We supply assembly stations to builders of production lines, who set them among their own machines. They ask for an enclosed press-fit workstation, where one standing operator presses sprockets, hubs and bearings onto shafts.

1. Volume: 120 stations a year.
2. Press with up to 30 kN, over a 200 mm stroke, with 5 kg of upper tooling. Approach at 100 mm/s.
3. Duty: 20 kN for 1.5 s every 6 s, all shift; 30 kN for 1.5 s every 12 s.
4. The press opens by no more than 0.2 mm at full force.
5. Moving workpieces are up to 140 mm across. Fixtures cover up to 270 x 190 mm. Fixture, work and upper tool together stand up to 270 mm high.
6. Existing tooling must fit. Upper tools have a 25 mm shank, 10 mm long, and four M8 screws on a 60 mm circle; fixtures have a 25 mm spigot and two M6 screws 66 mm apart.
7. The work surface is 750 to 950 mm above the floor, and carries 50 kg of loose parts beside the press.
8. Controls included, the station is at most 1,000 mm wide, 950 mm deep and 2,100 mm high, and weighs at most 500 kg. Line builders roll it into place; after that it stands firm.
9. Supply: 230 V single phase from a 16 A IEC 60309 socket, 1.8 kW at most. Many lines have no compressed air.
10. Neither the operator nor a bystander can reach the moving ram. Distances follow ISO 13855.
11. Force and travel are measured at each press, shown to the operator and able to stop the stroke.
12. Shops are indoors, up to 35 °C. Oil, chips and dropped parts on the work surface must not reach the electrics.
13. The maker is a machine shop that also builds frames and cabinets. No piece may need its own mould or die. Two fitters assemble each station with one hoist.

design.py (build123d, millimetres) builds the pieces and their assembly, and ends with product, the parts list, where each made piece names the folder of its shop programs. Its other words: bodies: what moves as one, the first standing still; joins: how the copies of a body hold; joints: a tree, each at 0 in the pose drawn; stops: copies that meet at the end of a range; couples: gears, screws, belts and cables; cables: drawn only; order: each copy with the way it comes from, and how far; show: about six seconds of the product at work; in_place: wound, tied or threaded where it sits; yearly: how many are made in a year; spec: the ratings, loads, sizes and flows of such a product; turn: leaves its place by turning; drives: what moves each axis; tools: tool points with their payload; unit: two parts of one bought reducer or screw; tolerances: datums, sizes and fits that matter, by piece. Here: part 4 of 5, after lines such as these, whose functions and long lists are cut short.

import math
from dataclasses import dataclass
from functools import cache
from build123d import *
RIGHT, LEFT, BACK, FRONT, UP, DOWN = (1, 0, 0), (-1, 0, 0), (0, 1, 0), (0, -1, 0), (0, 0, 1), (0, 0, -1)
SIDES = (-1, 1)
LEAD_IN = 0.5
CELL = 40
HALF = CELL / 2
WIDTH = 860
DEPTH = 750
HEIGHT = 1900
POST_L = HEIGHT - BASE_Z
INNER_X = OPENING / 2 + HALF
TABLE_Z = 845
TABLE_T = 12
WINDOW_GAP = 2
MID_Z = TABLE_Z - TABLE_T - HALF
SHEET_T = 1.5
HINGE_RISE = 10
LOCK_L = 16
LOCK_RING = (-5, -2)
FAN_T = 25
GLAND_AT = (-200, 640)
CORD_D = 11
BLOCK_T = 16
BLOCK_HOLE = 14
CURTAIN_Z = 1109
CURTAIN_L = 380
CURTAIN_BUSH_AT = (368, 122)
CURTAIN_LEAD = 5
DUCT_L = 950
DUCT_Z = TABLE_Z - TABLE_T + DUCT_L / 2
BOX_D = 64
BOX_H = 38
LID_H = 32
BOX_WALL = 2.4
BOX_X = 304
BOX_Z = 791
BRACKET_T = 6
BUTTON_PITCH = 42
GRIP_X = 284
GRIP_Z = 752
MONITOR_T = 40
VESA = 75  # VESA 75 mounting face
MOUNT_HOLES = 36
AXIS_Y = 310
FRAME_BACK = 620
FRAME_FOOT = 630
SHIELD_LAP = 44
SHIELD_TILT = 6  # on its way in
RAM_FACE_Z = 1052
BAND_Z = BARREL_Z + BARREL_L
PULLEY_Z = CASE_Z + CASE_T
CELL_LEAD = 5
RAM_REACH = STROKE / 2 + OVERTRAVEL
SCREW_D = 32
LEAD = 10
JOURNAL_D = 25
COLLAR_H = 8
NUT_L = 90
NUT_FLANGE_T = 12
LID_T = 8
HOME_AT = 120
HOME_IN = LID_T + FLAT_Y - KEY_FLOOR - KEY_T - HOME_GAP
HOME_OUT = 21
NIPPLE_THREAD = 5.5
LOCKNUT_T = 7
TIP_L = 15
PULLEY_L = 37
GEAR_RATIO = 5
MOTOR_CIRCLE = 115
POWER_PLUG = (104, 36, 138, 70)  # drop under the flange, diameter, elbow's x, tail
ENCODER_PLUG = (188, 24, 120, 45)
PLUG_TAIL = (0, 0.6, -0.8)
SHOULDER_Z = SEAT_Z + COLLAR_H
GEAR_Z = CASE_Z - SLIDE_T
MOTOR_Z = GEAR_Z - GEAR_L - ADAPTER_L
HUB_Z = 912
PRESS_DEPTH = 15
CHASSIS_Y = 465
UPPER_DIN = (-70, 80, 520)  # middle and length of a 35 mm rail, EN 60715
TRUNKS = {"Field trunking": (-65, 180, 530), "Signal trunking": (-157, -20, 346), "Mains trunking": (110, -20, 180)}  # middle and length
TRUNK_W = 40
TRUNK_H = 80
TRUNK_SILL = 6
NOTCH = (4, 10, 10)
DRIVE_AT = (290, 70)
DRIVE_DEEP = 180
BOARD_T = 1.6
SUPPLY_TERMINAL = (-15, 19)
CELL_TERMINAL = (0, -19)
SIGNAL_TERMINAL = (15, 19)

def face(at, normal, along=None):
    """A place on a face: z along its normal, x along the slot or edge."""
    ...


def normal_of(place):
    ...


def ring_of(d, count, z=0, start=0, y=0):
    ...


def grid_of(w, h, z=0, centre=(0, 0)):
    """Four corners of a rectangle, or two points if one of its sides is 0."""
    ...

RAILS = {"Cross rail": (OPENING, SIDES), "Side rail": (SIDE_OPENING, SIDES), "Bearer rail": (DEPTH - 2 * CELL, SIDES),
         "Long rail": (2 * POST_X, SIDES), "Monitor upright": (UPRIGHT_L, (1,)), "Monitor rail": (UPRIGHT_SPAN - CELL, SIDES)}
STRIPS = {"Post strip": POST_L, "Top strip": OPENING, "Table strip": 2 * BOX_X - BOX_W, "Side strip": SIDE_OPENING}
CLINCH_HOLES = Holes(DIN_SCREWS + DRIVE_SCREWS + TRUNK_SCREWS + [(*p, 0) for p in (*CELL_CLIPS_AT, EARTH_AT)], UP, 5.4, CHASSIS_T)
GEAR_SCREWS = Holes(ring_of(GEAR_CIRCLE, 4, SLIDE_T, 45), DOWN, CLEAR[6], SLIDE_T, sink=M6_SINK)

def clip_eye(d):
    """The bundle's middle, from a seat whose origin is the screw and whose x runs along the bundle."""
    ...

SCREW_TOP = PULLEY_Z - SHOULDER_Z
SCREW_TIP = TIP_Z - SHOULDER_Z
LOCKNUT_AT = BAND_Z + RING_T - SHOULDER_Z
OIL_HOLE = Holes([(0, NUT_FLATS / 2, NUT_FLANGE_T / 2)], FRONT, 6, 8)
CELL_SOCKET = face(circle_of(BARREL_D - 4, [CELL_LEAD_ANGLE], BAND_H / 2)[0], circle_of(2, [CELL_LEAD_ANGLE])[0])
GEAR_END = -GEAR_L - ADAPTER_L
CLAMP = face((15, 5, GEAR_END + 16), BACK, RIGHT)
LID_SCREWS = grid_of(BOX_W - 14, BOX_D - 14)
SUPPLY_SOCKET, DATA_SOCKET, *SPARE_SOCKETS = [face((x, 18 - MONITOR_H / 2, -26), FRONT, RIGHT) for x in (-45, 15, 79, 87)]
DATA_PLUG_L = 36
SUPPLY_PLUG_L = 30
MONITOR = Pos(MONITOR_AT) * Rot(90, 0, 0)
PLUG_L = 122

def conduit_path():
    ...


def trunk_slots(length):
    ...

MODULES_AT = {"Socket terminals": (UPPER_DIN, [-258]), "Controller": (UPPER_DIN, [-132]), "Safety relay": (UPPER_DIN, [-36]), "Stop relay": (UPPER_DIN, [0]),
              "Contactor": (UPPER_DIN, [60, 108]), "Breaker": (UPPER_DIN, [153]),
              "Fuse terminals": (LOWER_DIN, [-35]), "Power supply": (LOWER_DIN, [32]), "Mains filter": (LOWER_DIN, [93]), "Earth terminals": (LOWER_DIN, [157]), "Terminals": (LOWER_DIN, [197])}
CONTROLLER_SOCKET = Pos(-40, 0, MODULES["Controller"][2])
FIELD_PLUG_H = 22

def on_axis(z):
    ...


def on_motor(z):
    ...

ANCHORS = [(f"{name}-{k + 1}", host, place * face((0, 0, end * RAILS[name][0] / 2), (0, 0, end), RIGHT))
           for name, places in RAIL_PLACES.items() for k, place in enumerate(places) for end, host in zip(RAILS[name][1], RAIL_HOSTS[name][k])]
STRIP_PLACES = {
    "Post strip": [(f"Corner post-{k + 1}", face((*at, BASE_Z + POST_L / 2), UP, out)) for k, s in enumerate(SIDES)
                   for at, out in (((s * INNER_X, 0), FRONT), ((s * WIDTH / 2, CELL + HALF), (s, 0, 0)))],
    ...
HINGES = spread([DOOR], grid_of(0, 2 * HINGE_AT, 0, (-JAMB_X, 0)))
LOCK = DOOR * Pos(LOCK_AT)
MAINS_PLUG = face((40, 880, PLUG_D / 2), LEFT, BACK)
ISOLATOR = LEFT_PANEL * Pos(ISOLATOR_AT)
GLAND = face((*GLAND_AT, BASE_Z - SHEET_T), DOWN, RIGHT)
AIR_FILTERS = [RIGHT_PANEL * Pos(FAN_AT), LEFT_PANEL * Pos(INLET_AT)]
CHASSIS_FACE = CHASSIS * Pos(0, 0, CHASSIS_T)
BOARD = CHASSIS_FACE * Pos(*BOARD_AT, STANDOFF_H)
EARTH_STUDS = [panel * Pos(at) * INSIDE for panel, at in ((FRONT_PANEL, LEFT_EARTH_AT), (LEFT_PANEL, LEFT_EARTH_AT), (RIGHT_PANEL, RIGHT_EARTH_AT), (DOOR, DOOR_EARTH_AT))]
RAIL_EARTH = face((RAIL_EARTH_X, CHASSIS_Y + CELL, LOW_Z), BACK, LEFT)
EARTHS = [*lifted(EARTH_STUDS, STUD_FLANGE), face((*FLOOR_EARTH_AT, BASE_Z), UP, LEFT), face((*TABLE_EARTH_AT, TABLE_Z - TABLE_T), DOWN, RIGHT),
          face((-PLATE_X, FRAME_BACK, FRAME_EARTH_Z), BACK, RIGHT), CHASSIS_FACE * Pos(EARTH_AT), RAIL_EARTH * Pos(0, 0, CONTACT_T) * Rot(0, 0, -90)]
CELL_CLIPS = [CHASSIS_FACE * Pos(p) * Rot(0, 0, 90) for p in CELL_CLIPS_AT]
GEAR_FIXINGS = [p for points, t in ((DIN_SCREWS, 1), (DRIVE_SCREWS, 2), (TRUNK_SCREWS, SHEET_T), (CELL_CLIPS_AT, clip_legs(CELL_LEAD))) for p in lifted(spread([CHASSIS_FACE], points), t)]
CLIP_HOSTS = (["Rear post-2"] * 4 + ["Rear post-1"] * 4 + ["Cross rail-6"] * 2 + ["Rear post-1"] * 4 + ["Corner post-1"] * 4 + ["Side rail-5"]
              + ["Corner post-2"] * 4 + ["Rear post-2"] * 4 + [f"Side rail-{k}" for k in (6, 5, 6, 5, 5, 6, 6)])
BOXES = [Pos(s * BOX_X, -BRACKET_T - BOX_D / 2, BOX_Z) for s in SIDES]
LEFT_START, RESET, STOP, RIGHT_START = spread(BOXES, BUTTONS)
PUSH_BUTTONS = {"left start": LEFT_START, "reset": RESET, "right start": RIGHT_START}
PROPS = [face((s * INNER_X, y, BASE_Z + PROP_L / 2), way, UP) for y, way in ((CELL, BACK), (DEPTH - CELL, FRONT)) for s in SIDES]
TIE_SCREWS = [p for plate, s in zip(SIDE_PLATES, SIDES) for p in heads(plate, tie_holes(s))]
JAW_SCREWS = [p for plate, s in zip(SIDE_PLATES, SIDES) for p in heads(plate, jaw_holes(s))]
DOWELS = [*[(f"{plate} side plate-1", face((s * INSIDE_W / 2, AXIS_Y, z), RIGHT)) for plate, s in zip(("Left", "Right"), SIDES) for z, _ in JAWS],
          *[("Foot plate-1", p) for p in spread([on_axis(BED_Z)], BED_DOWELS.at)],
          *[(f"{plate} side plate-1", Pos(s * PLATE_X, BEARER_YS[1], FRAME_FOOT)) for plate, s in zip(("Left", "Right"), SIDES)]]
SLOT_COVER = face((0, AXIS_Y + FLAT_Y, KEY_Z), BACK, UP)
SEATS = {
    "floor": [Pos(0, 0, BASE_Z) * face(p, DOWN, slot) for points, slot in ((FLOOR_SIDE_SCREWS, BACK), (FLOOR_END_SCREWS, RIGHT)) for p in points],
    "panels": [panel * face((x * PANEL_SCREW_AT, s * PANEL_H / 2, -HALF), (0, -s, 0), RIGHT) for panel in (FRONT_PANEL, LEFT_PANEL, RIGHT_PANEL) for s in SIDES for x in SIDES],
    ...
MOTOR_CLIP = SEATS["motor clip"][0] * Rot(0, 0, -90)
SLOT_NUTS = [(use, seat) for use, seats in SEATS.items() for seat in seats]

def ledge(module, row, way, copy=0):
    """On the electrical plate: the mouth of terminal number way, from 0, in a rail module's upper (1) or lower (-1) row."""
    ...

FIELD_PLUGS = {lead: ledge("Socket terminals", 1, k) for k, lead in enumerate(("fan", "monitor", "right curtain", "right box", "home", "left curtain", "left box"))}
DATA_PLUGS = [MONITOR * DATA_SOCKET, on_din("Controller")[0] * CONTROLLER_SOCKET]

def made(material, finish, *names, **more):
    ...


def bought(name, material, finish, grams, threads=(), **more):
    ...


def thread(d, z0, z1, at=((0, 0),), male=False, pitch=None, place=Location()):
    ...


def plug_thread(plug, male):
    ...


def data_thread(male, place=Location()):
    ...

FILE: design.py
def p_clip(name, sold_as, band_grams, liner_grams):
    return {name: bought(sold_as, "steel", "zinc steel", band_grams), f"{name} liner": bought(sold_as, "rubber", "black rubber", liner_grams, flexible=True)}


def each(name, last, first=1):
    return [f"{name}-{k}" for k in range(first, last + 1)]


def put(what, way=None, travel=40):
    return {"put": [what] if isinstance(what, str) else what, **({"from": way, "travel": travel} if way else {})}


OVER_SILL = [[0, 0, 110], [0, -DEPTH, 0]]  # the way out at the front, between the sill pane and the raised ram


def over_sill(what):
    return {"put": what, "path": OVER_SILL}


def from_below(what, drop):
    """In through the door's opening, then up."""
    return {"put": what, "path": [[0, 0, -drop], [0, DEPTH, 0]]}


def group(name, steps, way, travel):
    return [{"group": name, "steps": steps}, put("@" + name, way, travel)]


def driven(name, places, travel=30):
    """Screws go in along their axes, those of one direction in one step."""
    ways = [normal_of(p) for p in places]
    return [put([f"{name}-{k}" for k, w in enumerate(ways, 1) if w == way], way, travel) for way in dict.fromkeys(ways)]


def clipped(name, seats):
    return [put([f"{name}-{k}", f"{name} liner-{k}"], normal_of(seat)) for k, seat in enumerate(seats, 1)]


def quarter_turn(copy, seat):
    return {**put(copy, normal_of(seat), 60), "turn": {"at": tuple(seat.position), "axis": normal_of(seat), "angle": 90}}


def slot_nuts(*uses):
    return [quarter_turn(f"Slot nut-{k + 1}", seat) for k, (use, seat) in enumerate(SLOT_NUTS) if use in uses]


def anchored(copy):
    """A rail takes its connectors on the bench."""
    ends = [(k + 1, p) for k, (own, _, p) in enumerate(ANCHORS) if own == copy]
    return [put(copy), *[step for k, p in ends for step in (put(f"Anchor bush-{k}", tuple(Plane(p).x_dir)), put(f"Anchor-{k}", normal_of(p)))]]


def slid_in(copy, way=UP, travel=POST_L + CELL):
    return group(copy.lower().replace("-", " "), anchored(copy), way, travel)


def h_frame(left, right, tie):
    """A rail is slid into the slots of two others, and the three go down between the posts."""
    return group(f"frame of {tie.lower().replace('-', ' ')}", [*slid_in(left), *slid_in(right), *slid_in(tie, BACK, DEPTH / 2)], UP, POST_L + CELL)


def earthed(k, fastener):
    return [put(copy, normal_of(EARTHS[k - 1])) for copy in (f"Earth lug-{k}", f"Toothed washer-{k}", fastener)]


def studded(panel, k):
    return [put(panel), put(f"Earth stud-{k}", normal_of(EARTH_STUDS[k - 1])), *earthed(k, f"Earth nut-{k}")]


def filtered(k, screw):
    out = Vector(normal_of(AIR_FILTERS[k - 1]))
    return [put(f"Filter guard-{k}", tuple(out)), put(each(screw, 4), tuple(out)), put(each("Fan nut", 4 * k, 4 * k - 3), tuple(-out)),
            put(f"Filter mat-{k}", tuple(out)), put(f"Filter cover-{k}", tuple(out))]


def joint(name, kind, place, axis=None, on="frame", **more):
    return {"name": name, "type": kind, "on": on, "moves": name, "at": tuple(place.position), "axis": axis or normal_of(place), **more}


def cable(d, *points, finish="black rubber", starts_on="frame"):
    """Each point is a place, or a place and the cable's direction there."""
    return {"d": d, "finish": finish, "through": [["frame" if k else starts_on, *(p if len(p) == 2 else [p])] for k, p in enumerate(points)]}


def on_chassis(x, y, z):
    return tuple((CHASSIS_FACE * Pos(x, y, z)).position)


def off_chassis(point):
    return Plane(CHASSIS_FACE).to_local_coords(Vector(point))


def backward(way):
    return [(p[0], tuple(-Vector(p[1]))) if len(p) == 2 else p for p in way[::-1]]


def terminal(module, row, way, copy=0):
    """The start of a wire that leaves a rail module upward or downward."""
    return [(on_chassis(*ledge(module, row, way, copy) - (0, 0, NOTCH[2] / 2)), (0, 0, row))]


def push_in(module, row, way, copy=0):
    """The start of a wire that leaves a terminal toward the door."""
    return [(on_chassis(*ledge(module, row, way, copy)), BACK)]


def jumper(d, a, b, rise, finish="grey plastic"):
    """A short loop between two neighbours."""
    (start, out), (end, _) = *a, *b
    return cable(d, *a, (tuple((Vector(start) + end) / 2 + Vector(out) * rise), tuple((Vector(end) - start).normalized())), *backward(b), finish=finish)


def in_trunking(name, *wires):
    """A wire is its diameter, its finish and the ways from its two ends toward the trunking.
    Each lies at a height of its own, and goes in by the nearest slot or by the open end."""
    middle, y, length = TRUNKS[name]
    end, reach, laid = middle + length / 2, TRUNK_W / 2, []

    def gate(way):
        last = off_chassis(way[-1][0])
        if last.X > end:
            return end, 0
        return min((middle + x for x in trunk_slots(length)), key=lambda x: abs(x - last.X)), 1 if last.Y > y else -1

    for k, (d, finish, *ways) in enumerate(wires):
        z, gates, halves = 2 * TRUNK_SILL + (TRUNK_H - 20) * k / (len(wires) - 1), [gate(way) for way in ways], []
        for way, (x, side), (far, _) in zip(ways, gates, gates[::-1]):
            ahead = math.copysign(1, far - x)
            mouth = (on_chassis(x, y + side * reach, z), (0, 0, -side) if side else RIGHT)
            lane = (on_chassis(x + ahead * reach, y, z), (-ahead, 0, 0))
            halves.append([*way, mouth, lane] if side and abs(far - x) > TRUNK_W else [*way, mouth])
        laid.append(cable(d, *halves[0], *backward(halves[1]), finish=finish))
    return laid


def from_above(end, off=45):
    return ((end[0], end[1] + off, end[2] + off), DOWN), (end, FRONT)


def through_clips(seats, d, shift, lift=0):
    return [(tuple((seat * Pos(clip_eye(d))).position + (shift, 0, lift)), BACK) for seat in seats]


def down_clips(seats, d):
    return [(tuple((seat * Pos(clip_eye(d))).position + (0, 0, z)), DOWN) for seat in seats for z in (10, -10)]


def down_conduit(x, y):
    """The way of a cable that lies at x, y in the conduit's section."""
    path, way = conduit_path(), []
    for k in range(20, -1, -1):
        along = path % (k / 20)
        across = Vector(BACK).cross(along).normalized()
        way.append((tuple(path @ (k / 20) + across * x + along.cross(across) * y), tuple(-along)))
    return way


def down_duct(lane, depth=14):
    return [((INNER_X + lane, DEPTH - CELL - depth, z), DOWN) for z in (DUCT_Z + DUCT_L / 2, DUCT_Z - DUCT_L / 2 - 8)]


def out_of(place, z):
    return tuple((place * Pos(0, 0, z)).position), normal_of(place)


def from_monitor(lane, *start):
    return [*start, ((224 + 3 * lane, 165, 1462), (0.5, 0.85, 0)), ((270 + lane, 225, 1555), UP), (320 + lane, 225, 1760), *through_clips(SEATS["roof clips"], 25, lane), *down_duct(lane)]


def under_table(s, shift, x):
    """Along the table's side, and down between the bearers to x on the electrical plate."""
    return [*through_clips([p for p in SEATS["table clips"] if p.position.X * s > 0], 12, s * shift), (on_chassis(x, 270, 50), DOWN)]


def from_curtain(s, to):
    x, y = s * CURTAIN_BUSH_AT[0], CURTAIN_BUSH_AT[1]
    return [((x, CELL + 20, CURTAIN_Z - CURTAIN_L / 2), DOWN), ((x, y, TABLE_Z + 4), DOWN), ((x, y, TABLE_Z - TABLE_T - 4), DOWN), *under_table(s, 3.2, to)]


def from_box(s, to):
    x, y = s * BOX_X, -BRACKET_T - BOX_D / 2
    return [((x, y, BOX_Z + 26), DOWN), ((x, y, BOX_Z - 7), DOWN), ((s * GRIP_X, -7, GRIP_Z), BACK), ((s * GRIP_X, 20, GRIP_Z), BACK), *under_table(s, -2.7, to)]


def from_lug(k, *between):
    return [out_of(EARTHS[k - 1] * Pos(0, 14), 4), *between]


def earth_wire(k, row, way, *between, starts_on="frame"):
    """From lug k to the earth terminals."""
    return cable(WIRE_D, *from_lug(k, *between), *backward(push_in("Earth terminals", row, way)), finish=EARTH, starts_on=starts_on)


def button_leads(box, y):
    """The cores that run on from one button's contacts to its neighbour's."""
    near, low, far = [tuple((box * Pos(s * (BUTTON_PITCH / 2 - 10), y, BOX_H + LID_H - drop)).position) for s, drop in ((-1, 46), (0, 57), (1, 46))]
    return cable(2.5, (near, DOWN), (low, RIGHT), (far, UP), finish="grey plastic")


def fuse(way):
    return terminal("Fuse terminals", 1, way)


def plug(lead):
    return [(on_chassis(*FIELD_PLUGS[lead] + (0, 9, FIELD_PLUG_H / 2)), UP)]


def socket(lead):
    return terminal("Socket terminals", -1, list(FIELD_PLUGS).index(lead))


def drive_plug(x, y):
    return on_chassis(DRIVE_AT[0] - 18 + x, DRIVE_AT[1] + y, DRIVE_DEEP)


def from_drive(y):
    """From a plug on the drive's front, over its side, and back toward the plate."""
    start = Vector(drive_plug(-15, y))
    return [(tuple(start), BACK), (tuple(start + (19, 19, 0)), RIGHT), (tuple(start + (38, 0, 0)), FRONT)]


def from_board(x, y):
    """From one of the amplifier's plugs, over the board's nearer edge."""
    start, side = (BOARD * Pos(x, y, BOARD_T)).position, math.copysign(1, y)
    return [(tuple(start), BACK), (tuple(start + (0, 30, side * 22)), (0, 0, side))]


def in_panel(place, x, z):
    return tuple((place * Pos(x, 0, z)).position), tuple(-Vector(normal_of(place)))


def plug_tail(drop, d, elbow_x, tail):
    return tuple((on_motor(MOTOR_Z) * Pos(elbow_x, 0, -drop)).position + Vector(PLUG_TAIL) * tail), PLUG_TAIL


BLUE = "#14184f paint"
WHITE = "#d9dad4 paint"
NICKEL = "nickel"
LIVE, NEUTRAL, EARTH, SIGNAL, SHEATH = "brown plastic", "blue plastic", "green plastic", "grey plastic", "black rubber"
WIRE_D = 3.6  # 2.5 mm2
SCREW_SET = "ground ball screw and nut 32 x 10, thread 390 long, 47.1 kN, collar and ends made to order"
GEARBOX = "planetary gearbox 90, 5:1, 160 N m, with bearing nose for belt drives"
MOTOR = "AC servo motor 230 V 1.5 kW, 3000 rpm, 4.8 N m, peak 14 N m, with 24 V brake 8 N m that closes in 30 ms, and 20-bit absolute encoder"
TAPER = "taper roller bearing 30305, 25 x 62 x 18.25"
THRUST = "steep-angle taper roller bearing 31306, 30 x 72 x 20.75"
CASTOR = "levelling castor 60F, 250 kg"
CONNECTOR = "anchor clamp connector for profile 40, slot 8, with teeth that bond through the anodising"
HINGE = "profile hinge 60 x 48, zinc die-cast"
BUMPER = "rubber foot 38 x 20, screw hole M6, 36 kg"
CAM_LOCK = "cam lock 19 x 16, cam 35, 2 keys, keyed alike"
CORD = "industrial mains plug IEC 60309, 230 V 16 A, 2P + E, 3 m cord 3 x 2.5 mm2"
SWITCH = "rotary main isolator switch 230 V 25 A, 2-pole, plate 48 x 48"
PANEL_PC = "touch panel PC 10.1 inch, 24 V 20 W, VESA 75"
BUTTON = "push button switch 22 mm, momentary, flush, 1 NO + 1 NC"
STOP_BUTTON = "emergency stop switch 22 mm, 38 mm head, twist release, 2 NC"
STATION = "two-hole control station box 122 x 64 x 70"
AIR_FILTER = "air filter 120 x 120 with guard, washable mat and clip-on cover"
SOCKET_ROW = "pluggable terminal block row with 7 keyed plugs of 8 poles in two rows, for DIN rail"
RAIL_UNITS = {copy: "DIN rail-1" if din == UPPER_DIN else "Short DIN rail-1" for name, (din, xs) in MODULES_AT.items() for copy in each(name, len(xs))}

product = {
    "name": "Enclosed servo press-fit workstation",
    "yearly": 120,
    "pieces": {
        **made("aluminium 6063-T6", "aluminium", "Corner post", "Rear post", *RAILS, "Box bracket", "Rail prop"),
        **made("PVC", "#141626 plastic", *STRIPS, flexible=True),
        **made("mild steel S235", NICKEL, "Left side plate", "Right side plate", "Foot plate", "Table", "Drive seat"),
        **made("structural steel S355", NICKEL, "Head plate"),
        **made("mild steel S235", "dark grey paint", "Left castor plate", "Right castor plate", "Bearer", "Locating bearer", "Monitor plate", "Window shield"),
        **made("mild steel S235", WHITE, "Door rib"),
        **made("steel DC01", WHITE, "Front panel", "Left panel", "Right panel", "Door"),
        **made("galvanised steel DX51D", "zinc steel", "Floor", "Electrical plate"),
        **made("PC", "clear", "Rear pane", "Side pane", "Front roof pane", "Rear roof pane", "Sill pane", "Upper front pane"),
        **made("steel C45", NICKEL, "Bed", "Tool plate"),
        **made("tool steel O1", "ground steel", "Nest"),
        **made("steel C45", "chrome", "Tie", "Ram"),
        **made("steel C45", "blackened steel", "Bearing seat", "Adjusting ring", "Shaft washer"),
        **made("structural steel S355", BLUE, "Barrel"),
        **made("mild steel S235", BLUE, "Slot cover", "Draw plate"),
        **made("mild steel S235", "blackened steel", "Belt keeper"),
        **made("aluminium 6061-T6", BLUE, "Neck", "Belt case", "Belt cover"),
        **made("aluminium 7075-T6", "aluminium", "Nut carrier"),
        **made("phosphor bronze", "bronze", "Nose bush", "Guide key"),
        **made("acetal (POM)", "white plastic", "Tip ring"),
        **made("rubber NBR", "black rubber", "Buffer"),
        **made("FR4", "green plastic", "Amplifier board"),
        **{name: {"bought": size} for size, names in {
            "ISO10642 M8x30": ["Post screw"], "ISO10642 M6x16": ["Shaft screw", "Bracket screw"],
            "ISO7380 M6x12": ["Floor screw", "Panel screw", "Chassis screw", "Curtain screw", "Duct screw", "Monitor plate screw", "Clip screw", "Rail earth screw"],
            "ISO7380 M6x16": ["Hinge screw", "Bumper screw", "Gusset screw", "Prop screw", "Front pane screw"], "ISO7380 M6x20": ["Door screw"], "ISO7380 M6x10": ["Mount screw"], "ISO7380 M5x16": ["Slot cover screw"],
            "ISO7380 M4x35": ["Fan screw"], "ISO7380 M4x10": ["Monitor screw", "Inlet screw"], "ISO7380 M4x8": ["Box screw", "Floor earth screw", "Shield screw"],
            "ISO7380 M4x6": ["Unit screw", "Earth screw"], "ISO7380 M3x6": ["Board screw"], "CLINCH M4": ["Clinch nut"], "STANDOFF M3x12": ["Standoff"],
            "ISO4762 M5x12": ["Nose screw"], "ISO4762 M5x16": ["Clamp screw"], "ISO4762 M5x55": ["Cover screw"], "ISO4762 M6x12": ["Bearer screw"], "ISO4762 M6x14": ["Castor screw"], "ISO4762 M6x16": ["Gearbox screw", "Draw plate screw"],
            "ISO4762 M6x20": ["Key screw"], "ISO4762 M6x25": ["Nest screw"], "ISO4762 M6x30": ["Cell screw", "Draw screw"],
            "ISO4762 M8x25": ["Tool screw", "Tension screw", "Motor screw"], "ISO4762 M8x35": ["Jaw screw"], "ISO4762 M8x45": ["Barrel screw"], "ISO4762 M8x110": ["Case screw"],
            "ISO4762 M8x160": ["Carrier screw"], "ISO4762 M10x25": ["Frame screw"], "ISO4762 M12x40": ["Tie screw"],
            "ISO4032 M4": ["Earth nut"], "ISO10511 M4": ["Fan nut"], "ISO7040 M6": ["Door nut"], "ISO7089 M8": ["Tension washer"], "ISO4026 M5x5": ["Grease plug"], "ORING 6x1.5": ["Nipple seal"],
            "ISO2338 8x30": ["Dowel"], "BEARING 6204": ["Pulley bearing outer", "Pulley bearing inner"],
        }.items() for name in names},
        "Bed screw": {"bought": "ISO4762 M20x45", "finish": NICKEL},
        "Table screw": {"bought": "ISO10642 M6x20", "finish": NICKEL},
        "Pane screw": {"bought": "ISO7380 M5x16", "finish": NICKEL},
        "Anchor": bought(CONNECTOR, "steel", "zinc steel", 14),
        "Anchor bush": bought(CONNECTOR, "steel", "zinc steel", 20),
        "Gusset": bought("die-cast gusset 40 x 40 x 36 for slotted profiles", "aluminium", "aluminium", 50),
        "Corner cap": bought("end cap with barbed pegs for round corner profile 80 x 80", "PA6", "light grey plastic", 11),
        "Rear cap": bought("end cap with barbed pegs for profile 40 x 80", "PA6", "light grey plastic", 8),
        "Upright cap": bought("end cap with barbed peg for profile 40 x 40", "PA6", "light grey plastic", 4),
        **dict.fromkeys(("Slot nut", "Earth slot nut"), bought("hammer nut for profile 40, slot 8, M6, steel", "mild steel", "zinc steel", 4.6, thread(6, 2.2, -5))),
        **dict.fromkeys(("Pane clip", "Door stop"), bought("quarter-turn panel clip for slot 8, M5", "zinc", "zinc steel", 30, thread(5, -BLOCK_T / 2, BLOCK_T / 2, place=face((0, 0, BLOCK_HOLE), BACK)))),
        **p_clip("Sensor clip", "P-clip 5 mm, band 12 wide, rubber-lined steel, M5", 4.2, 0.6),
        **p_clip("Table clip", "P-clip 12 mm, band 15 wide, rubber-lined steel, M6", 10.1, 1.8),
        **p_clip("Roof clip", "rubber-lined pipe clip DIN 3016-1, 25 x 15, M6", 15.6, 3.4),
        **p_clip("Conduit clip", "rubber-lined pipe clip DIN 3016-1, 28 x 15, M6", 16.8, 3.8),
        "Castor body": bought(CASTOR, "aluminium", "#e6dfc8 paint", 430),
        "Castor adjuster": bought(CASTOR, "steel", "#a3261c plastic", 110),
        "Castor pad": bought(CASTOR, "PA6", "black plastic", 60),
        "Castor wheel": bought(CASTOR, "PA6", "black plastic", 70),
        "Mains plug": bought(CORD, "PA6", "blue plastic", 680),
        "Plug contacts": bought(CORD, "brass", NICKEL, 24),
        "Isolator plate": bought(SWITCH, "PA6", "yellow plastic", 18),
        "Isolator knob": bought(SWITCH, "PA6", "red plastic", 10),
        "Isolator body": bought(SWITCH, "PA6", "black plastic", 80),
        "Mains gland": bought("cable gland M20 x 1.5, cable 7 to 13 mm, nylon", "PA6", "black plastic", 10, thread(20, 0, -9, male=True, pitch=1.5)),
        "Gland nut": bought("cable gland M20 x 1.5, cable 7 to 13 mm, nylon", "PA6", "black plastic", 2, thread(20, 0, 6, pitch=1.5)),
        "Fan": bought("axial fan 120 x 120 x 25, 24 V 4 W", "PBT", "black plastic", 150),
        "Filter guard": bought(AIR_FILTER, "ABS", "black plastic", 14),
        "Filter mat": bought(AIR_FILTER, "foam", "grey plastic", 3),
        "Filter cover": bought(AIR_FILTER, "ABS", "black plastic", 24),
        "Hinge post leaf": bought(HINGE, "zinc", "black paint", 70),
        "Hinge door leaf": bought(HINGE, "zinc", "black paint", 60),
        "Door bumper": bought(BUMPER, "rubber", "black rubber", 21.7),
        "Bumper washer": bought(BUMPER, "steel", "zinc steel", 1.05),
        "Lock barrel": bought(CAM_LOCK, "zinc", "chrome", 17.6, thread(19, 0, -LOCK_L, male=True, pitch=1)),
        "Lock ring": bought(CAM_LOCK, "steel", "zinc steel", 3.2, thread(19, *LOCK_RING, pitch=1)),
        "Lock plug": bought(CAM_LOCK, "zinc", "zinc steel", 22.5),
        "Lock key": bought(CAM_LOCK, "brass", NICKEL, 7),
        "DIN rail": bought("DIN rail 35 x 7.5, 520 long", "steel", "zinc steel", 180),
        "Short DIN rail": bought("DIN rail 35 x 7.5, 300 long", "steel", "zinc steel", 104),
        **{name + part: bought(f"slotted wiring duct 40 x 80 with lid, {length} long", "PVC", "grey plastic", round(per_mm * length))
           for name, (_, _, length) in TRUNKS.items() for part, per_mm in (("", 0.3), (" lid", 0.1))},
        "Socket terminals": bought(SOCKET_ROW, "PA6", "grey plastic", 210),
        "Field plug": bought(SOCKET_ROW, "PA6", "green plastic", 9),
        "Terminals": bought("terminal block row, 4 ways, 4 mm2, 32 A, for DIN rail", "PA6", "grey plastic", 45),
        "Earth terminals": bought("earth terminal block row, 8 ways, 4 mm2, for DIN rail", "PA6", "green plastic", 140),
        "Fuse terminals": bought("fuse terminal block row, 8 ways, with 5 x 20 fuses of 0.5 to 3.15 A and a 0 V level, for DIN rail", "PA6", "grey plastic", 190),
        "Breaker": bought("circuit breaker C16, 2-pole, 230 V 16 A", "PA6", "white plastic", 240),
        "Contactor": bought("contactor 18 A, coil 24 V, with mirror contact", "PA6", "grey plastic", 350),
        "Safety relay": bought("safety relay 24 V for two-hand control and light curtain, response 20 ms, instant outputs and outputs delayed 30 ms, PL e", "PA6", "yellow plastic", 320),
        "Stop relay": bought("safety relay 24 V for emergency stop, with monitored reset, PL e", "PA6", "yellow plastic", 190),
        "Controller": bought("programmable controller 24 V 8 W, 0 to 10 V input, EtherCAT", "PC", "dark grey plastic", 520, data_thread(True, CONTROLLER_SOCKET)),
        "Servo drive": bought("servo drive 230 V 1.5 kW, 9 A, peak 27 A, with safe torque off, brake output and braking resistor", "aluminium", "dark grey plastic", 1900),
        "Mains filter": bought("mains filter 250 V 16 A with earth terminal, for DIN rail", "steel", "zinc steel", 480),
        "Power supply": bought("DIN rail power supply 24 V 150 W, 6.5 A, with input fuse and overload protection", "aluminium", "aluminium", 600),
        "Toothed washer": bought("toothed lock washer 4.3 x 8 x 0.5, outside teeth", "spring steel", "zinc steel", 0.12),
        "Earth lug": bought("ring terminal M4 for the earth wire, 2.5 mm2", "copper", "zinc steel", 2),
        "Rail earth lug": bought("ring terminal M6 for the earth wire, 2.5 mm2", "copper", "zinc steel", 2.3),
        "Contact washer": bought("toothed contact washer 6.4 x 18 x 1.4", "spring steel", "zinc steel", 2.3),
        "Earth stud": bought("projection-weld earthing stud M4 x 10, flange 12, copper-plated steel", "mild steel S235", "copper", 1.7, thread(4, 2, 10, male=True)),
        "Wiper": bought("rod wiper 85 x 93 x 6", "rubber NBR", "black rubber", 6),
        "Home switch": bought("inductive proximity switch M8 x 1, 24 V, 2 mm on all metals, with lock nut", "brass", NICKEL, 14, thread(8, 0, -HOME_IN, male=True, pitch=1)),
        "Grease nipple": bought("grease nipple M6, DIN 71412 A, straight", "steel", "zinc steel", 3.1, thread(6, 0, -NIPPLE_THREAD, male=True)),
        "Bearing nipple": bought("extended grease nipple M6, straight, 37.5 long", "steel", "zinc steel", 7, thread(6, 0, -NIPPLE_THREAD, male=True)),
        "Breather": bought("breather plug M16 x 1.5 with sintered bronze filter", "brass", "brass", 18, thread(16, 0, -LID_T, male=True, pitch=1.5)),
        "Support ring": bought("shim ring 20 x 28 x 2, steel, DIN 988", "steel", "bright steel", 4.7),
        "Guide band": bought("split guide band 15 x 1.55 for a 100 bore, bronze-filled PTFE", "PTFE", "brown plastic", 20, flexible=True),
        "Ball screw": bought(SCREW_SET, "bearing steel", "bright steel", 3100,
                             thread(SCREW_D, -COLLAR_H, SCREW_TIP + TIP_L, male=True, pitch=LEAD) + thread(JOURNAL_D, LOCKNUT_AT - 4, LOCKNUT_AT + LOCKNUT_T + 3, male=True, pitch=1.5)
                             + thread(6, SCREW_TIP, SCREW_TIP + 16) + thread(6, SCREW_TOP + PULLEY_L - LEAD_IN, SCREW_TOP + PULLEY_L - 16)),
        "Ball nut": bought(SCREW_SET, "bearing steel", "grey steel", 935, thread(SCREW_D, NUT_FLANGE_T, NUT_FLANGE_T - NUT_L, pitch=LEAD) + thread(6, 0, -OIL_HOLE.depth, place=face(OIL_HOLE.at[0], BACK))),
        "Thrust cup": bought(THRUST, "bearing steel 100Cr6", "ground steel", 140),
        "Thrust cone": bought(THRUST, "bearing steel 100Cr6", "ground steel", 250),
        "Taper cup": bought(TAPER, "bearing steel 100Cr6", "ground steel", 86),
        "Taper cone": bought(TAPER, "bearing steel 100Cr6", "ground steel", 174),
        "Lock nut": bought("slotted lock nut KM5, M25 x 1.5, self-locking", "steel", "blackened steel", 30, thread(JOURNAL_D, 0, LOCKNUT_T, pitch=1.5)),
        "Load cell": bought("ring load cell 130 x 20, 50 kN, 2 mV/V, 700 ohm, with screened lead", "stainless steel", "stainless steel", 1500),
        "Gearbox case": bought(GEARBOX, "aluminium", "aluminium", 2800, thread(6, 0, -15, GEAR_SCREWS.at) + thread(8, GEAR_END, GEAR_END + 18, ring_of(MOTOR_CIRCLE, 4, 0, 45))),
        "Gearbox output": bought(GEARBOX, "steel", "bright steel", 700, thread(6, PULLEY_Z - GEAR_Z + PULLEY_L - LEAD_IN, PULLEY_Z - GEAR_Z + PULLEY_L - 16)),
        "Gearbox input": bought(GEARBOX, "steel", "bright steel", 380, thread(5, -6, -19, place=CLAMP)),
        "Motor case": bought(MOTOR, "aluminium", "#2a2a2e paint", 5800, plug_thread(POWER_PLUG, True) + plug_thread(ENCODER_PLUG, True)),
        "Motor shaft": bought(MOTOR, "steel", "bright steel", 440),
        "Power plug": bought("keyed circular elbow plug size 20, 6 poles, 23 A", "aluminium", "#18221a paint", 170, plug_thread(POWER_PLUG, False)),
        "Encoder plug": bought("keyed circular elbow plug size 12, 10 poles", "aluminium", "#18221a paint", 60, plug_thread(ENCODER_PLUG, False)),
        "Feather key": bought("parallel key DIN6885 A 6 x 6 x 28, steel C45", "steel C45", "bright steel", 7.5),
        "Pulley": bought("timing pulley HTD 8M, 40 teeth, 30 mm belt, one flange, bore 20, keyway", "steel", "blackened steel", 1910),
        "Belt": bought("high-power timing belt HTD 8M, 30 wide, endless, 672 long, 84 teeth, working pull 1800 N", "rubber", "black rubber", 97, flexible=True),
        # The customer brings the workpieces, which the maker neither makes nor buys
        "Sample shaft": bought("workpiece: shaft 44 x 67", "steel C45", "bright steel", 800, prop=True),
        "Sample hub": bought("workpiece: flanged hub 114 x 58", "steel C45", "bright steel", 1050, prop=True),
        "Conduit bush": bought("push-in conduit bush for a 40 mm hole", "rubber", "black rubber", 12),
        "Conduit": bought("flexible cable conduit 28 x 25", "PA6", "black plastic", 90, flexible=True),
        "Cable bush": bought("slit push-in cable grommet for a 20 mm hole, cable 5", "rubber", "black rubber", 6),
        "Window seal": bought("polyurethane joint sealant, oil-resistant, from the cartridge", "rubber", "black rubber", 54),
        **{f"{side} table seal": bought("polyurethane joint sealant, oil-resistant, from the cartridge", "rubber", "black rubber", grams) for side, grams in (("Left", 62), ("Right", 61))},
        "Box grip": bought("strain relief bushing, hole 12 x 10.8, round cord 6", "PA6", "black plastic", 1.56),
        "Panel grip": bought("snap-in cord grip for sheet to 1.5, hole 12 x 10.8, round cord 6", "PA6", "black plastic", 1.56),
        "Light curtain": bought("safety light curtain bar, type 4, 14 mm, 380 long, response 10 ms, 24 V 3 W", "aluminium", "#301416 plastic", 380),  # one sends and one receives
        "Duct": bought("wiring duct 35 x 25 with lid, 950 long", "PVC", "black plastic", 150),
        "Duct lid": bought("wiring duct 35 x 25 with lid, 950 long", "PVC", "black plastic", 80),
        "Monitor mount": bought("VESA 75 mount, 40 deep", "aluminium", "black paint", 207, thread(6, 0, 8, grid_of(MOUNT_HOLES, 0))),
        "Monitor": bought(PANEL_PC, "aluminium", "#b9bab8 paint", 1500, thread(4, -MONITOR_T, 8 - MONITOR_T, grid_of(VESA, VESA)) + data_thread(True, DATA_SOCKET)),
        "Monitor plug": bought(PANEL_PC, "PA6", "#1d3a2c plastic", 9),
        "Socket cap": bought(PANEL_PC, "PA6", "black plastic", 1),
        "Data plug": bought("keyed circular plug M20 x 1, 19 poles, with hose nut", "PA6", "black plastic", 35, data_thread(False)),
        "Monitor screen": bought(PANEL_PC, "PC", "#9cc8e0 plastic", 110),
        "Monitor grip": bought(PANEL_PC, "ABS", "#14184f plastic", 6),
        "Box base": bought(STATION, "ABS", "#7d8286 plastic", 60, thread(4, BOX_H, BOX_H - 8, LID_SCREWS)),
        "Box lid": bought(STATION, "ABS", "#e8c812 plastic", 55, thread(4, BOX_H, BOX_H - 7, LID_SCREWS, male=True)),
        "Legend plate": bought("legend plate holder 30 x 44 for 22 mm buttons", "PA6", "black plastic", 1),
        "Button barrel": bought(BUTTON, "zinc", "chrome", 22, thread(22, 0, -16, male=True, pitch=1.5)),
        "Button cap": bought(BUTTON, "PC", "#26382e plastic", 2.5),
        "Button contacts": bought(BUTTON, "PA6", "grey plastic", 33, thread(22, -BOX_WALL, -16, pitch=1.5)),
        "Stop barrel": bought(STOP_BUTTON, "PA6", "#8a1c1c plastic", 10, thread(22, 0, -16, male=True, pitch=1.5)),
        "Stop head": bought(STOP_BUTTON, "PA6", "red plastic", 14),
        "Stop contacts": bought(STOP_BUTTON, "PA6", "grey plastic", 33, thread(22, -BOX_WALL, -16, pitch=1.5)),
    },
    "bodies": {
        "frame": ["Table-1"],
        "ram": ["Ram-1", "Tool plate-1", "Nut carrier-1", "Guide key-1", "Ball nut-1", "Grease nipple-1", *each("Tool screw", 4), *each("Guide band", 2), *each("Key screw", 2), *each("Carrier screw", 6)],
        "screw": ["Ball screw-1", "Tip ring-1", "Thrust cone-1", "Taper cone-1", "Adjusting ring-1", "Lock nut-1", "Pulley bearing inner-1", "Feather key-1", "Pulley-1",
                  "Support ring-1", "Belt keeper-1", "Shaft screw-1", "Shaft washer-1", "Shaft screw-3"],
        "gearbox": ["Gearbox output-1", "Feather key-2", "Pulley-2", "Belt keeper-2", "Shaft screw-2"],
        "rotor": ["Motor shaft-1", "Gearbox input-1", "Clamp screw-1"],
        "sample": ["Sample hub-1"],
        "door": ["Door-1", *each("Hinge door leaf", 2), *each("Door screw", 4), *each("Door nut", 4), "Lock barrel-1", "Lock ring-1",
                 *each("Door rib", 2), "Earth stud-4", "Earth lug-4", "Toothed washer-4", "Earth nut-4"],
        "latch": ["Lock plug-1", "Lock key-1"],  # the key pulls out, and is kept by the electrician
        "isolator": ["Isolator knob-1"],
        "emergency stop": ["Stop head-1"],
        **{name: [f"Button cap-{k + 1}"] for k, name in enumerate(PUSH_BUTTONS)},
    },
    "joins": [
        *[[f"Anchor-{k + 1}", host, "clamp"] for k, (_, host, _) in enumerate(ANCHORS)],  # the bush's cone-point screw draws the anchor's head against the slot's lips
        *[[f"Anchor bush-{k + 1}", own, "clamp"] for k, (own, _, _) in enumerate(ANCHORS)],
        *[[f"Pane clip-{k + 1}", host, "clamp"] for k, host in enumerate(CLIP_HOSTS)], ["Door stop-1", "Rear post-1", "clamp"], ["Conduit clip liner-1", "Conduit-1", "clamp"],
        *[[f"{name}-{k + 1}", host, "snap"] for name, places in STRIP_PLACES.items() for k, (host, _) in enumerate(places)],
        *[[f"{kind} cap-{k}", f"{kind} post-{k}", "press"] for kind in ("Corner", "Rear") for k in (1, 2)],
        *[[f"Upright cap-{k}", f"Monitor upright-{k}", "press"] for k in (1, 2)],
        *[[unit, din, "snap"] for unit, din in RAIL_UNITS.items()],
        *[[copy, "Electrical plate-1", "press"] for copy in each("Clinch nut", len(CLINCH_HOLES.at)) + each("Standoff", 4)],
        *[[stud, panel, "weld"] for stud, panel in zip(each("Earth stud", 4), ("Front panel-1", "Left panel-1", "Right panel-1", "Door-1"))],
        *[[rib, "Door-1", "weld"] for rib in each("Door rib", 2)],
        *[[bush, "Table-1", "press"] for bush in ("Conduit bush-1", *each("Cable bush", 2))],
        *[[grip, wall, "snap"] for k in (1, 2) for grip, wall in ((f"Box grip-{k}", f"Box base-{k}"), (f"Panel grip-{k}", "Front panel-1"))],
        *[[f"Dowel-{k}", plate, "press"] for k, (plate, _) in enumerate(DOWELS, 1)],  # m6 in H7, tapped in
        *[[cup, "Bearing seat-1", "press"] for cup in ("Thrust cup-1", "Taper cup-1")],  # the bearings' preload also holds each cup on its shoulder
        ["Thrust cone-1", "Ball screw-1", "press"],  # the journal is ground to k5
        ["Taper cone-1", "Ball screw-1", "press"],  # a push fit, which the lock nut slides up to its cup
        ["Wiper-1", "Nose bush-1", "snap"], *[[cap, "Monitor-1", "press"] for cap in each("Socket cap", 2)],
        *[["Window seal-1", wall, "glue"] for wall in ("Table-1", "Window shield-1", "Bed-1", "Left side plate-1", "Right side plate-1")],
        *[[f"{side} table seal-1", wall, "glue"] for k, side in enumerate(("Left", "Right"), 1) for wall in ("Table-1", f"Corner post-{k}", f"Rear post-{k}", f"Side rail-{k + 2}")],
        ["Right table seal-1", "Duct-1", "glue"],
        *[[inlay, "Monitor-1", "glue"] for inlay in ("Monitor screen-1", *each("Monitor grip", 2))],
        ["Nipple seal-1", "Barrel-1", "press"],  # an O-ring, squeezed by 17%
        ["Conduit-1", "Conduit bush-1", "press"], ["Buffer-1", "Nose bush-1", "glue"], ["Buffer-2", "Bearing seat-1", "glue"],
        # Thread-locking compound, on the screws that turn, shake or close a drilling
        *[[screw, host, "glue"] for screw, host in zip(each("Shaft screw", 3), ("Ball screw-1", "Gearbox output-1", "Ball screw-1"))],
        *[[screw, "Nut carrier-1", "glue"] for screw in each("Key screw", 2)], ["Grease plug-1", "Bearing seat-1", "glue"],
        ["Gearbox input-1", "Motor shaft-1", "clamp"], ["Sample shaft-1", "Nest-1", "rests"],
    ],
    "joints": [
        joint("ram", "slide", on_axis(RAM_FACE_Z), DOWN, range=[-RAM_REACH, RAM_REACH]),  # the controller uses 200 of these 206
        joint("screw", "hinge", on_axis(SHOULDER_Z)),
        joint("gearbox", "hinge", on_motor(GEAR_Z)),
        joint("rotor", "hinge", on_motor(MOTOR_Z)),
        joint("sample", "slide", on_axis(HUB_Z), range=[-PRESS_DEPTH, 0], holds_by=["Sample hub-1", "Sample shaft-1"]),  # the press fit that the ram drives home, with about 20 kN
        joint("door", "hinge", HINGES[0] * Pos(0, 0, HINGE_RISE), DOWN, range=[0, 180], after={"latch": 90}, holds_by="hand"),
        joint("latch", "hinge", LOCK, on="door", range=[0, 90], holds_by=["Lock plug-1", "Lock barrel-1"]),
        joint("isolator", "hinge", ISOLATOR, range=[0, 90], holds_by=["Isolator knob-1", "Isolator plate-1"]),
        joint("emergency stop", "slide", STOP, DOWN, range=[0, 4], holds_by=["Stop head-1", "Stop barrel-1"]),  # a twist of its head releases it
        *[joint(name, "slide", place, DOWN, range=[0, 4]) for name, place in PUSH_BUTTONS.items()],
    ],
    "couples": [
        {"follows": "screw", "drive": "ram", "ratio": 360 / LEAD, "between": ["Ball screw-1", "Ball nut-1"], "unit": True},
        {"follows": "gearbox", "drive": "screw", "between": ["Pulley-2", "Pulley-1"], "belt": "Belt-1"},
        {"follows": "rotor", "drive": "gearbox", "ratio": GEAR_RATIO, "between": ["Gearbox input-1", "Gearbox output-1"], "unit": True},
    ],
    "stops": [{"joint": "ram", "at": RAM_REACH, "between": ["Nut carrier-1", "Buffer-1"]}, {"joint": "ram", "at": -RAM_REACH, "between": ["Nut carrier-1", "Buffer-2"]},
              {"joint": "sample", "at": -PRESS_DEPTH, "between": ["Sample hub-1", "Sample shaft-1"]}, {"joint": "door", "at": 180, "between": ["Door-1", "Door bumper-1"]}],
    # 4.8 N m x 5 x 0.95 x 0.98 on a 10 mm lead at 0.9 holds 12.6 kN; 30 kN takes 11.4 of the motor's 14 N m; 3000 rpm gives 100 mm/s
    # At 30 kN the belt pulls 1040 N, or 1670 N with a service factor of 1.6; the home switch finds a jumped tooth at each return
    "drives": [{"joint": "ram", "by": ["Motor case-1", "Motor shaft-1"], "rated": 12600, "peak": 30000, "speed": 100, "brake": True}],

    "tools": [{"on": "Tool plate-1", "at": [0, AXIS_Y, RAM_FACE_Z], "payload_kg": 5}],
    # 230 V, 16 A: plug, cord, terminals, isolator, breaker, filter, two contactors in series, servo drive (9 A, peak 27 A); the filter also feeds the 24 V supply
    # Earth, 2.5 mm2: from the earth terminals to drive, filter, 24 V supply, each panel, the door, floor, table, C-frame, electrical plate and profiles; the motor's runs in its power cable to the drive
    # 24 V, 6.5 A: supply, then a fuse each for stop relay and contactors 0.7 A, safety relay with drive logic and brake 1.5 A, controller and home switch 0.4 A,
    # monitor 0.9 A, each curtain bar 0.15 A, fan 0.2 A, amplifier 0.05 A
    # 10 V, 15 mA: the amplifier board's regulator excites the load cell
    # Motor and brake: drive, screened 4 x 2.5 + 2 x 0.5 mm2, power plug. Encoder: drive, screened pairs, encoder plug
    # Load cell: its screened lead runs down the right post, away from the motor's, to amplifier J2, whose 2 V + 0.2 V a kN go to the controller. Home switch and monitor: controller
    # Emergency stop and reset: stop relay, in two channels. Only this opens the contactors, and it drops the safety relay too
    # Start buttons and curtain: safety relay, in two channels. Its instant outputs stop the drive and cut the brake's 24 V; its delayed ones take the torque off as the brake closes. The mains stays on.
    # The right box's lead has 8 cores of 0.25 mm2: four for the start button's NO and NC, four for the stop button's two NC. The left one uses six: start and reset
    # The ram moves only while both start buttons are held, on its way back too
    "cables": [
        cable(CORD_D, out_of(MAINS_PLUG, PLUG_L), ((GLAND_AT[0], 730, 8), FRONT), in_panel(GLAND, 0, 30), in_panel(GLAND, 0, -15), *backward(push_in("Terminals", -1, 2))),
        cable(9, in_panel(ISOLATOR, -10, -31), in_panel(ISOLATOR, -10, -130), (on_chassis(200, 240, 55), BACK), *[(on_chassis(190, y, 92), DOWN) for y in (195, -45)], *backward(push_in("Terminals", 1, 2))),
        cable(9, in_panel(ISOLATOR, 10, -31), in_panel(ISOLATOR, 10, -190), (on_chassis(150, 240, 50), BACK), (on_chassis(158, 165, 105), DOWN), *backward(push_in("Breaker", 1, 1))),
        *in_trunking(
            "Mains trunking",
            (WIRE_D, EARTH, terminal("Earth terminals", 1, 2), terminal("Mains filter", 1, 2)),
            *[(WIRE_D, pole, terminal("Breaker", -1, k), terminal("Mains filter", 1, 3 + k)) for k, pole in enumerate((LIVE, NEUTRAL))],
            (WIRE_D, EARTH, terminal("Earth terminals", 1, 3), from_drive(-62)),
            *[(WIRE_D, pole, terminal("Mains filter", 1, k), terminal("Contactor", -1, 1 + k)) for k, pole in enumerate((LIVE, NEUTRAL))],
            *[(WIRE_D, pole, terminal("Contactor", -1, 2 - k, 1), from_drive(12 * k - 50)) for k, pole in enumerate((LIVE, NEUTRAL))],
            (WIRE_D, EARTH, terminal("Earth terminals", 1, 0), terminal("Power supply", 1, 2)),
            *[(WIRE_D, pole, terminal("Contactor", -1, 1 + k), terminal("Power supply", 1, k)) for k, pole in enumerate((LIVE, NEUTRAL))]),
        *[jumper(WIRE_D, push_in("Contactor", 1, 1 + k), push_in("Contactor", 1, 2 - k, 1), 30 - 12 * k, pole) for k, pole in enumerate((LIVE, NEUTRAL))],
        jumper(WIRE_D, push_in("Terminals", -1, 0), push_in("Earth terminals", -1, 5), 11, EARTH),
        earth_wire(1, -1, 6, ((-365, 240, 106), BACK), ((-365, CHASSIS_Y + HALF, 148), BACK), on_chassis(230, -195, 80)),
        earth_wire(2, -1, 4, on_chassis(250, -110, 130)),
        earth_wire(3, -1, 0, on_chassis(-150, -200, 165), on_chassis(90, -190, 140)),
        earth_wire(4, -1, 1, ((270, 660, 260), (-0.5, -0.5, -0.7)), on_chassis(-80, -205, 190), on_chassis(100, -180, 160), starts_on="door"),
        earth_wire(5, -1, 3),
        earth_wire(6, 1, 6, (on_chassis(175, 180, 190), DOWN), (on_chassis(172, -20, 130), DOWN)),
        earth_wire(7, 1, 5, (on_chassis(140, 220, 190), DOWN), (on_chassis(164, -20, 130), DOWN)),
        earth_wire(8, -1, 7, on_chassis(225, -178, 56)),
        earth_wire(9, -1, 2, on_chassis(120, -205, 85)),
        jumper(4, terminal("Power supply", -1, 0), terminal("Fuse terminals", -1, 5), 34),
        *in_trunking(
            "Signal trunking",
            *[(3, SIGNAL, fuse(k), socket(lead)) for k, lead in enumerate(("fan", "monitor", "right curtain", "left curtain"))],
            (3, SIGNAL, fuse(4), from_board(*SUPPLY_TERMINAL)), (3, SIGNAL, from_board(*SIGNAL_TERMINAL), terminal("Controller", -1, 1)),
            (3, SIGNAL, socket("home"), terminal("Controller", -1, 4)), (3, SIGNAL, fuse(5), terminal("Controller", -1, 12)),
            *[(3, SIGNAL, socket(lead), terminal("Safety relay", -1, k)) for k, lead in enumerate(("right curtain", "right box", "left box"))],
            *[(3, SIGNAL, socket(lead), terminal("Stop relay", -1, k)) for k, lead in enumerate(("right box", "left box"))],
            (3, SIGNAL, fuse(6), terminal("Safety relay", -1, 6)), (3, SIGNAL, fuse(7), terminal("Stop relay", -1, 2)),
            (3, SIGNAL, terminal("Controller", -1, 9), terminal("Safety relay", -1, 5)), (3, SIGNAL, terminal("Stop relay", -1, 3), terminal("Safety relay", -1, 3))),
        *in_trunking(
            "Field trunking",
            (3, SHEATH, [in_panel(AIR_FILTERS[0], 0, -SHEET_T - FAN_T), (on_chassis(-320, 170, 100), UP), (on_chassis(-310, 225, 55), FRONT)], plug("fan")),
            (4, SHEATH, [out_of(SLOT_COVER * Pos(HOME_AT, 0), LID_T + HOME_OUT), ((0, 422, 1520), DOWN), ((22, 460, 1425), BACK), ((100, 606, 1442), BACK),
                         *down_conduit(-3, -8), (on_chassis(194, 290, 35), DOWN)], plug("home")),
            (CURTAIN_LEAD, SHEATH, from_curtain(-1, 166), plug("left curtain")), (6, SHEATH, from_box(-1, 180), plug("left box")),
            (CURTAIN_LEAD, SHEATH, from_curtain(1, -275), plug("right curtain")), (6, SHEATH, from_box(1, -260), plug("right box")),
            (6, SHEATH, [*from_monitor(-9.2, out_of(MONITOR * SUPPLY_SOCKET, SUPPLY_PLUG_L), (165, 95, 1500)), (on_chassis(-290, 280, 55), DOWN)], plug("monitor")),
            (6, SIGNAL, terminal("Controller", 1, 12), from_drive(42)),
            *[(3, SIGNAL, terminal("Stop relay", 1, k), terminal("Contactor", 1, 3 * k, k)) for k in (0, 1)],
            (4, SIGNAL, terminal("Safety relay", 1, 3), from_drive(60))),
        cable(12, plug_tail(*POWER_PLUG), (133, 590, 1456), *down_conduit(5.5, 0), *down_clips([MOTOR_CLIP], 12), *from_above(drive_plug(15, -50), 52)),
        cable(7, plug_tail(*ENCODER_PLUG), ((116, 555, 1412), BACK), ((115, 605, 1424), BACK), *down_conduit(-6, 4), (on_chassis(300, 290, 142), DOWN), *from_above(drive_plug(15, 50), 30)),
        cable(CELL_LEAD, out_of(on_axis(BAND_Z) * CELL_SOCKET, 14), ((230, 400, 1735), (0.9, 0.35, 0.25)), *through_clips(SEATS["roof clips"][1:], 25, -7.6, -6), *down_duct(-11.5, 20),
              (on_chassis(-338, 240, 40), DOWN), *down_clips(CELL_CLIPS, CELL_LEAD), (on_chassis(-270, -195, 42), LEFT), *backward(from_board(*CELL_TERMINAL))),
        cable(18, *from_monitor(3.2, out_of(DATA_PLUGS[0], DATA_PLUG_L)), *from_above(out_of(DATA_PLUGS[1], DATA_PLUG_L)[0], 70)),
        *[button_leads(box, s * 13) for box in BOXES for s in SIDES],
    ],
    "order": [
        # Base frame
        put(each("Corner post", 2) + each("Rear post", 2)), put(each("Left castor plate", 2) + each("Right castor plate", 2), DOWN), put(each("Post screw", 8), DOWN),
        *slid_in("Cross rail-1"), *slid_in("Cross rail-2"), *h_frame(*each("Side rail", 2), "Long rail-2"),
        *slot_nuts("props"), *driven("Rail prop", PROPS), *driven("Prop screw", SEATS["props"]), *h_frame(*each("Bearer rail", 2), "Cross rail-7"),
        *[step for copy in each("Cross rail", 4, 3) + each("Side rail", 4, 3) for step in slid_in(copy)],
        *slot_nuts("floor", "panels", "chassis", "bearers", "gussets", "table", "boxes", "curtains", "duct", "hinges", "bumpers", "table clips", "motor clip", "front panes"),
        quarter_turn("Earth slot nut-1", RAIL_EARTH), *[put(copy, BACK) for copy in ("Contact washer-1", "Rail earth lug-1", "Rail earth screw-1")],
        *clipped("Table clip", SEATS["table clips"]), *driven("Clip screw", SEATS["table clips"]),
        put(each("Gusset", 2), BACK, 80), put(each("Gusset", 4, 3), FRONT, 80), *driven("Gusset screw", SEATS["gussets"], 70),
        put("Floor-1", DOWN), put([*each("Floor screw", 6), "Floor earth screw-1"], DOWN), *earthed(5, "Earth nut-5"), put("Mains gland-1", DOWN), put("Gland nut-1", UP),
        *[put([f"Castor {part}-{k}" for part in ("body", "adjuster", "pad", "wheel")], DOWN) for k in (1, 2, 3, 4)], put(each("Castor screw", 16), DOWN, 90),
        # Cabinet
        *group("front", studded("Front panel-1", 1), FRONT, 60), *driven("Panel screw", SEATS["panels"][:4]), put(each("Panel grip", 2), FRONT),
        put([*each("Bearer", 2), "Locating bearer-1"], RIGHT, WIDTH), put(each("Bearer screw", 6), UP, 60),
        *group("left side", [*studded("Left panel-1", 2), put("Isolator body-1", RIGHT), put(["Isolator plate-1", "Isolator knob-1"], LEFT), *filtered(2, "Inlet screw")], LEFT, 60),
        *group("right side", [*studded("Right panel-1", 3), put("Fan-1", LEFT), *filtered(1, "Fan screw")], RIGHT, 60),
        *[{"put": [f"Panel screw-{k}"], "path": [[0, 0, 30 * normal_of(p)[2]], [-p.position.X / 4, 0, 0]]} for k, p in enumerate(SEATS["panels"][4:], 5)],
        put("Table-1", UP, HEIGHT - MID_Z), put(each("Table screw", 4), UP), *earthed(6, "Earth screw-1"), put(["Conduit bush-1", *each("Cable bush", 2)], UP),
        put([*each("Light curtain", 2)], BACK), put(each("Curtain screw", 4), BACK, 60), put("Duct-1", UP, HEIGHT - MID_Z), put(each("Duct screw", 2), FRONT), put("Duct lid-1", UP, HEIGHT - MID_Z),
        {"put": ["Left table seal-1", "Right table seal-1"], "in_place": "poured"}, put("Sill pane-1", BACK), put(each("Front pane screw", 2), BACK, 60),
        # C-frame: hoisted by two M12 eyes, and let down until its dowels stand in the locating bearer
        *group("C-frame", [
            put("Left side plate-1"), put([*each("Tie", 3), "Head plate-1", "Foot plate-1"], RIGHT), put("Right side plate-1", RIGHT),
            *driven("Jaw screw", JAW_SCREWS, 50), *driven("Tie screw", TIE_SCREWS, 60), put(each("Dowel", 6, 5), UP), put("Bed-1", UP), put(each("Bed screw", 4), UP, 70),
            # With the lips jacked onto the jaws and a mandrel through both bores, the screws are tightened and the jaws dowelled
            put(each("Dowel", 2), LEFT, 50), put(each("Dowel", 4, 3), RIGHT, 50), put(each("Dowel", 8, 7), DOWN)], UP, HEIGHT - FRAME_FOOT + CELL),
        from_below(each("Frame screw", 4), 120), *earthed(7, "Earth screw-2"),
        {"put": ["Window shield-1"], "turn": {"at": [0, FRAME_BACK + WINDOW_GAP, TABLE_Z - TABLE_T], "axis": LEFT, "angle": SHIELD_TILT},  # its tail slides under the table
         "path": [tuple(Vector(0, -SHIELD_LAP - 6, 0).rotate(Axis.X, -SHIELD_TILT)), *OVER_SILL]},
        from_below(each("Shield screw", 4), 50), {"put": ["Window seal-1"], "in_place": "poured"},
        # Electrical plate, wired on the bench and slid in through the door
        *group("electrics", [
            put("Electrical plate-1"), put(each("Clinch nut", len(CLINCH_HOLES.at)) + each("Standoff", 4), FRONT),
            put(["DIN rail-1", "Short DIN rail-1", "Servo drive-1", *[f"{name}-1" for name in TRUNKS]], BACK), *clipped("Sensor clip", CELL_CLIPS),
            put(each("Unit screw", len(GEAR_FIXINGS)), BACK, 90), *earthed(8, "Earth screw-3"), put("Amplifier board-1", BACK), put(each("Board screw", 4), BACK),
            put(list(RAIL_UNITS), BACK)], BACK, DEPTH / 2),
        *driven("Chassis screw", SEATS["chassis"], 60), put(each("Field plug", len(FIELD_PLUGS)), BACK), put([f"{name} lid-1" for name in TRUNKS], BACK),
        put(["Table clip-5", "Table clip liner-5"], RIGHT), put("Clip screw-8", RIGHT),  # takes the motor cable's weight off its plug
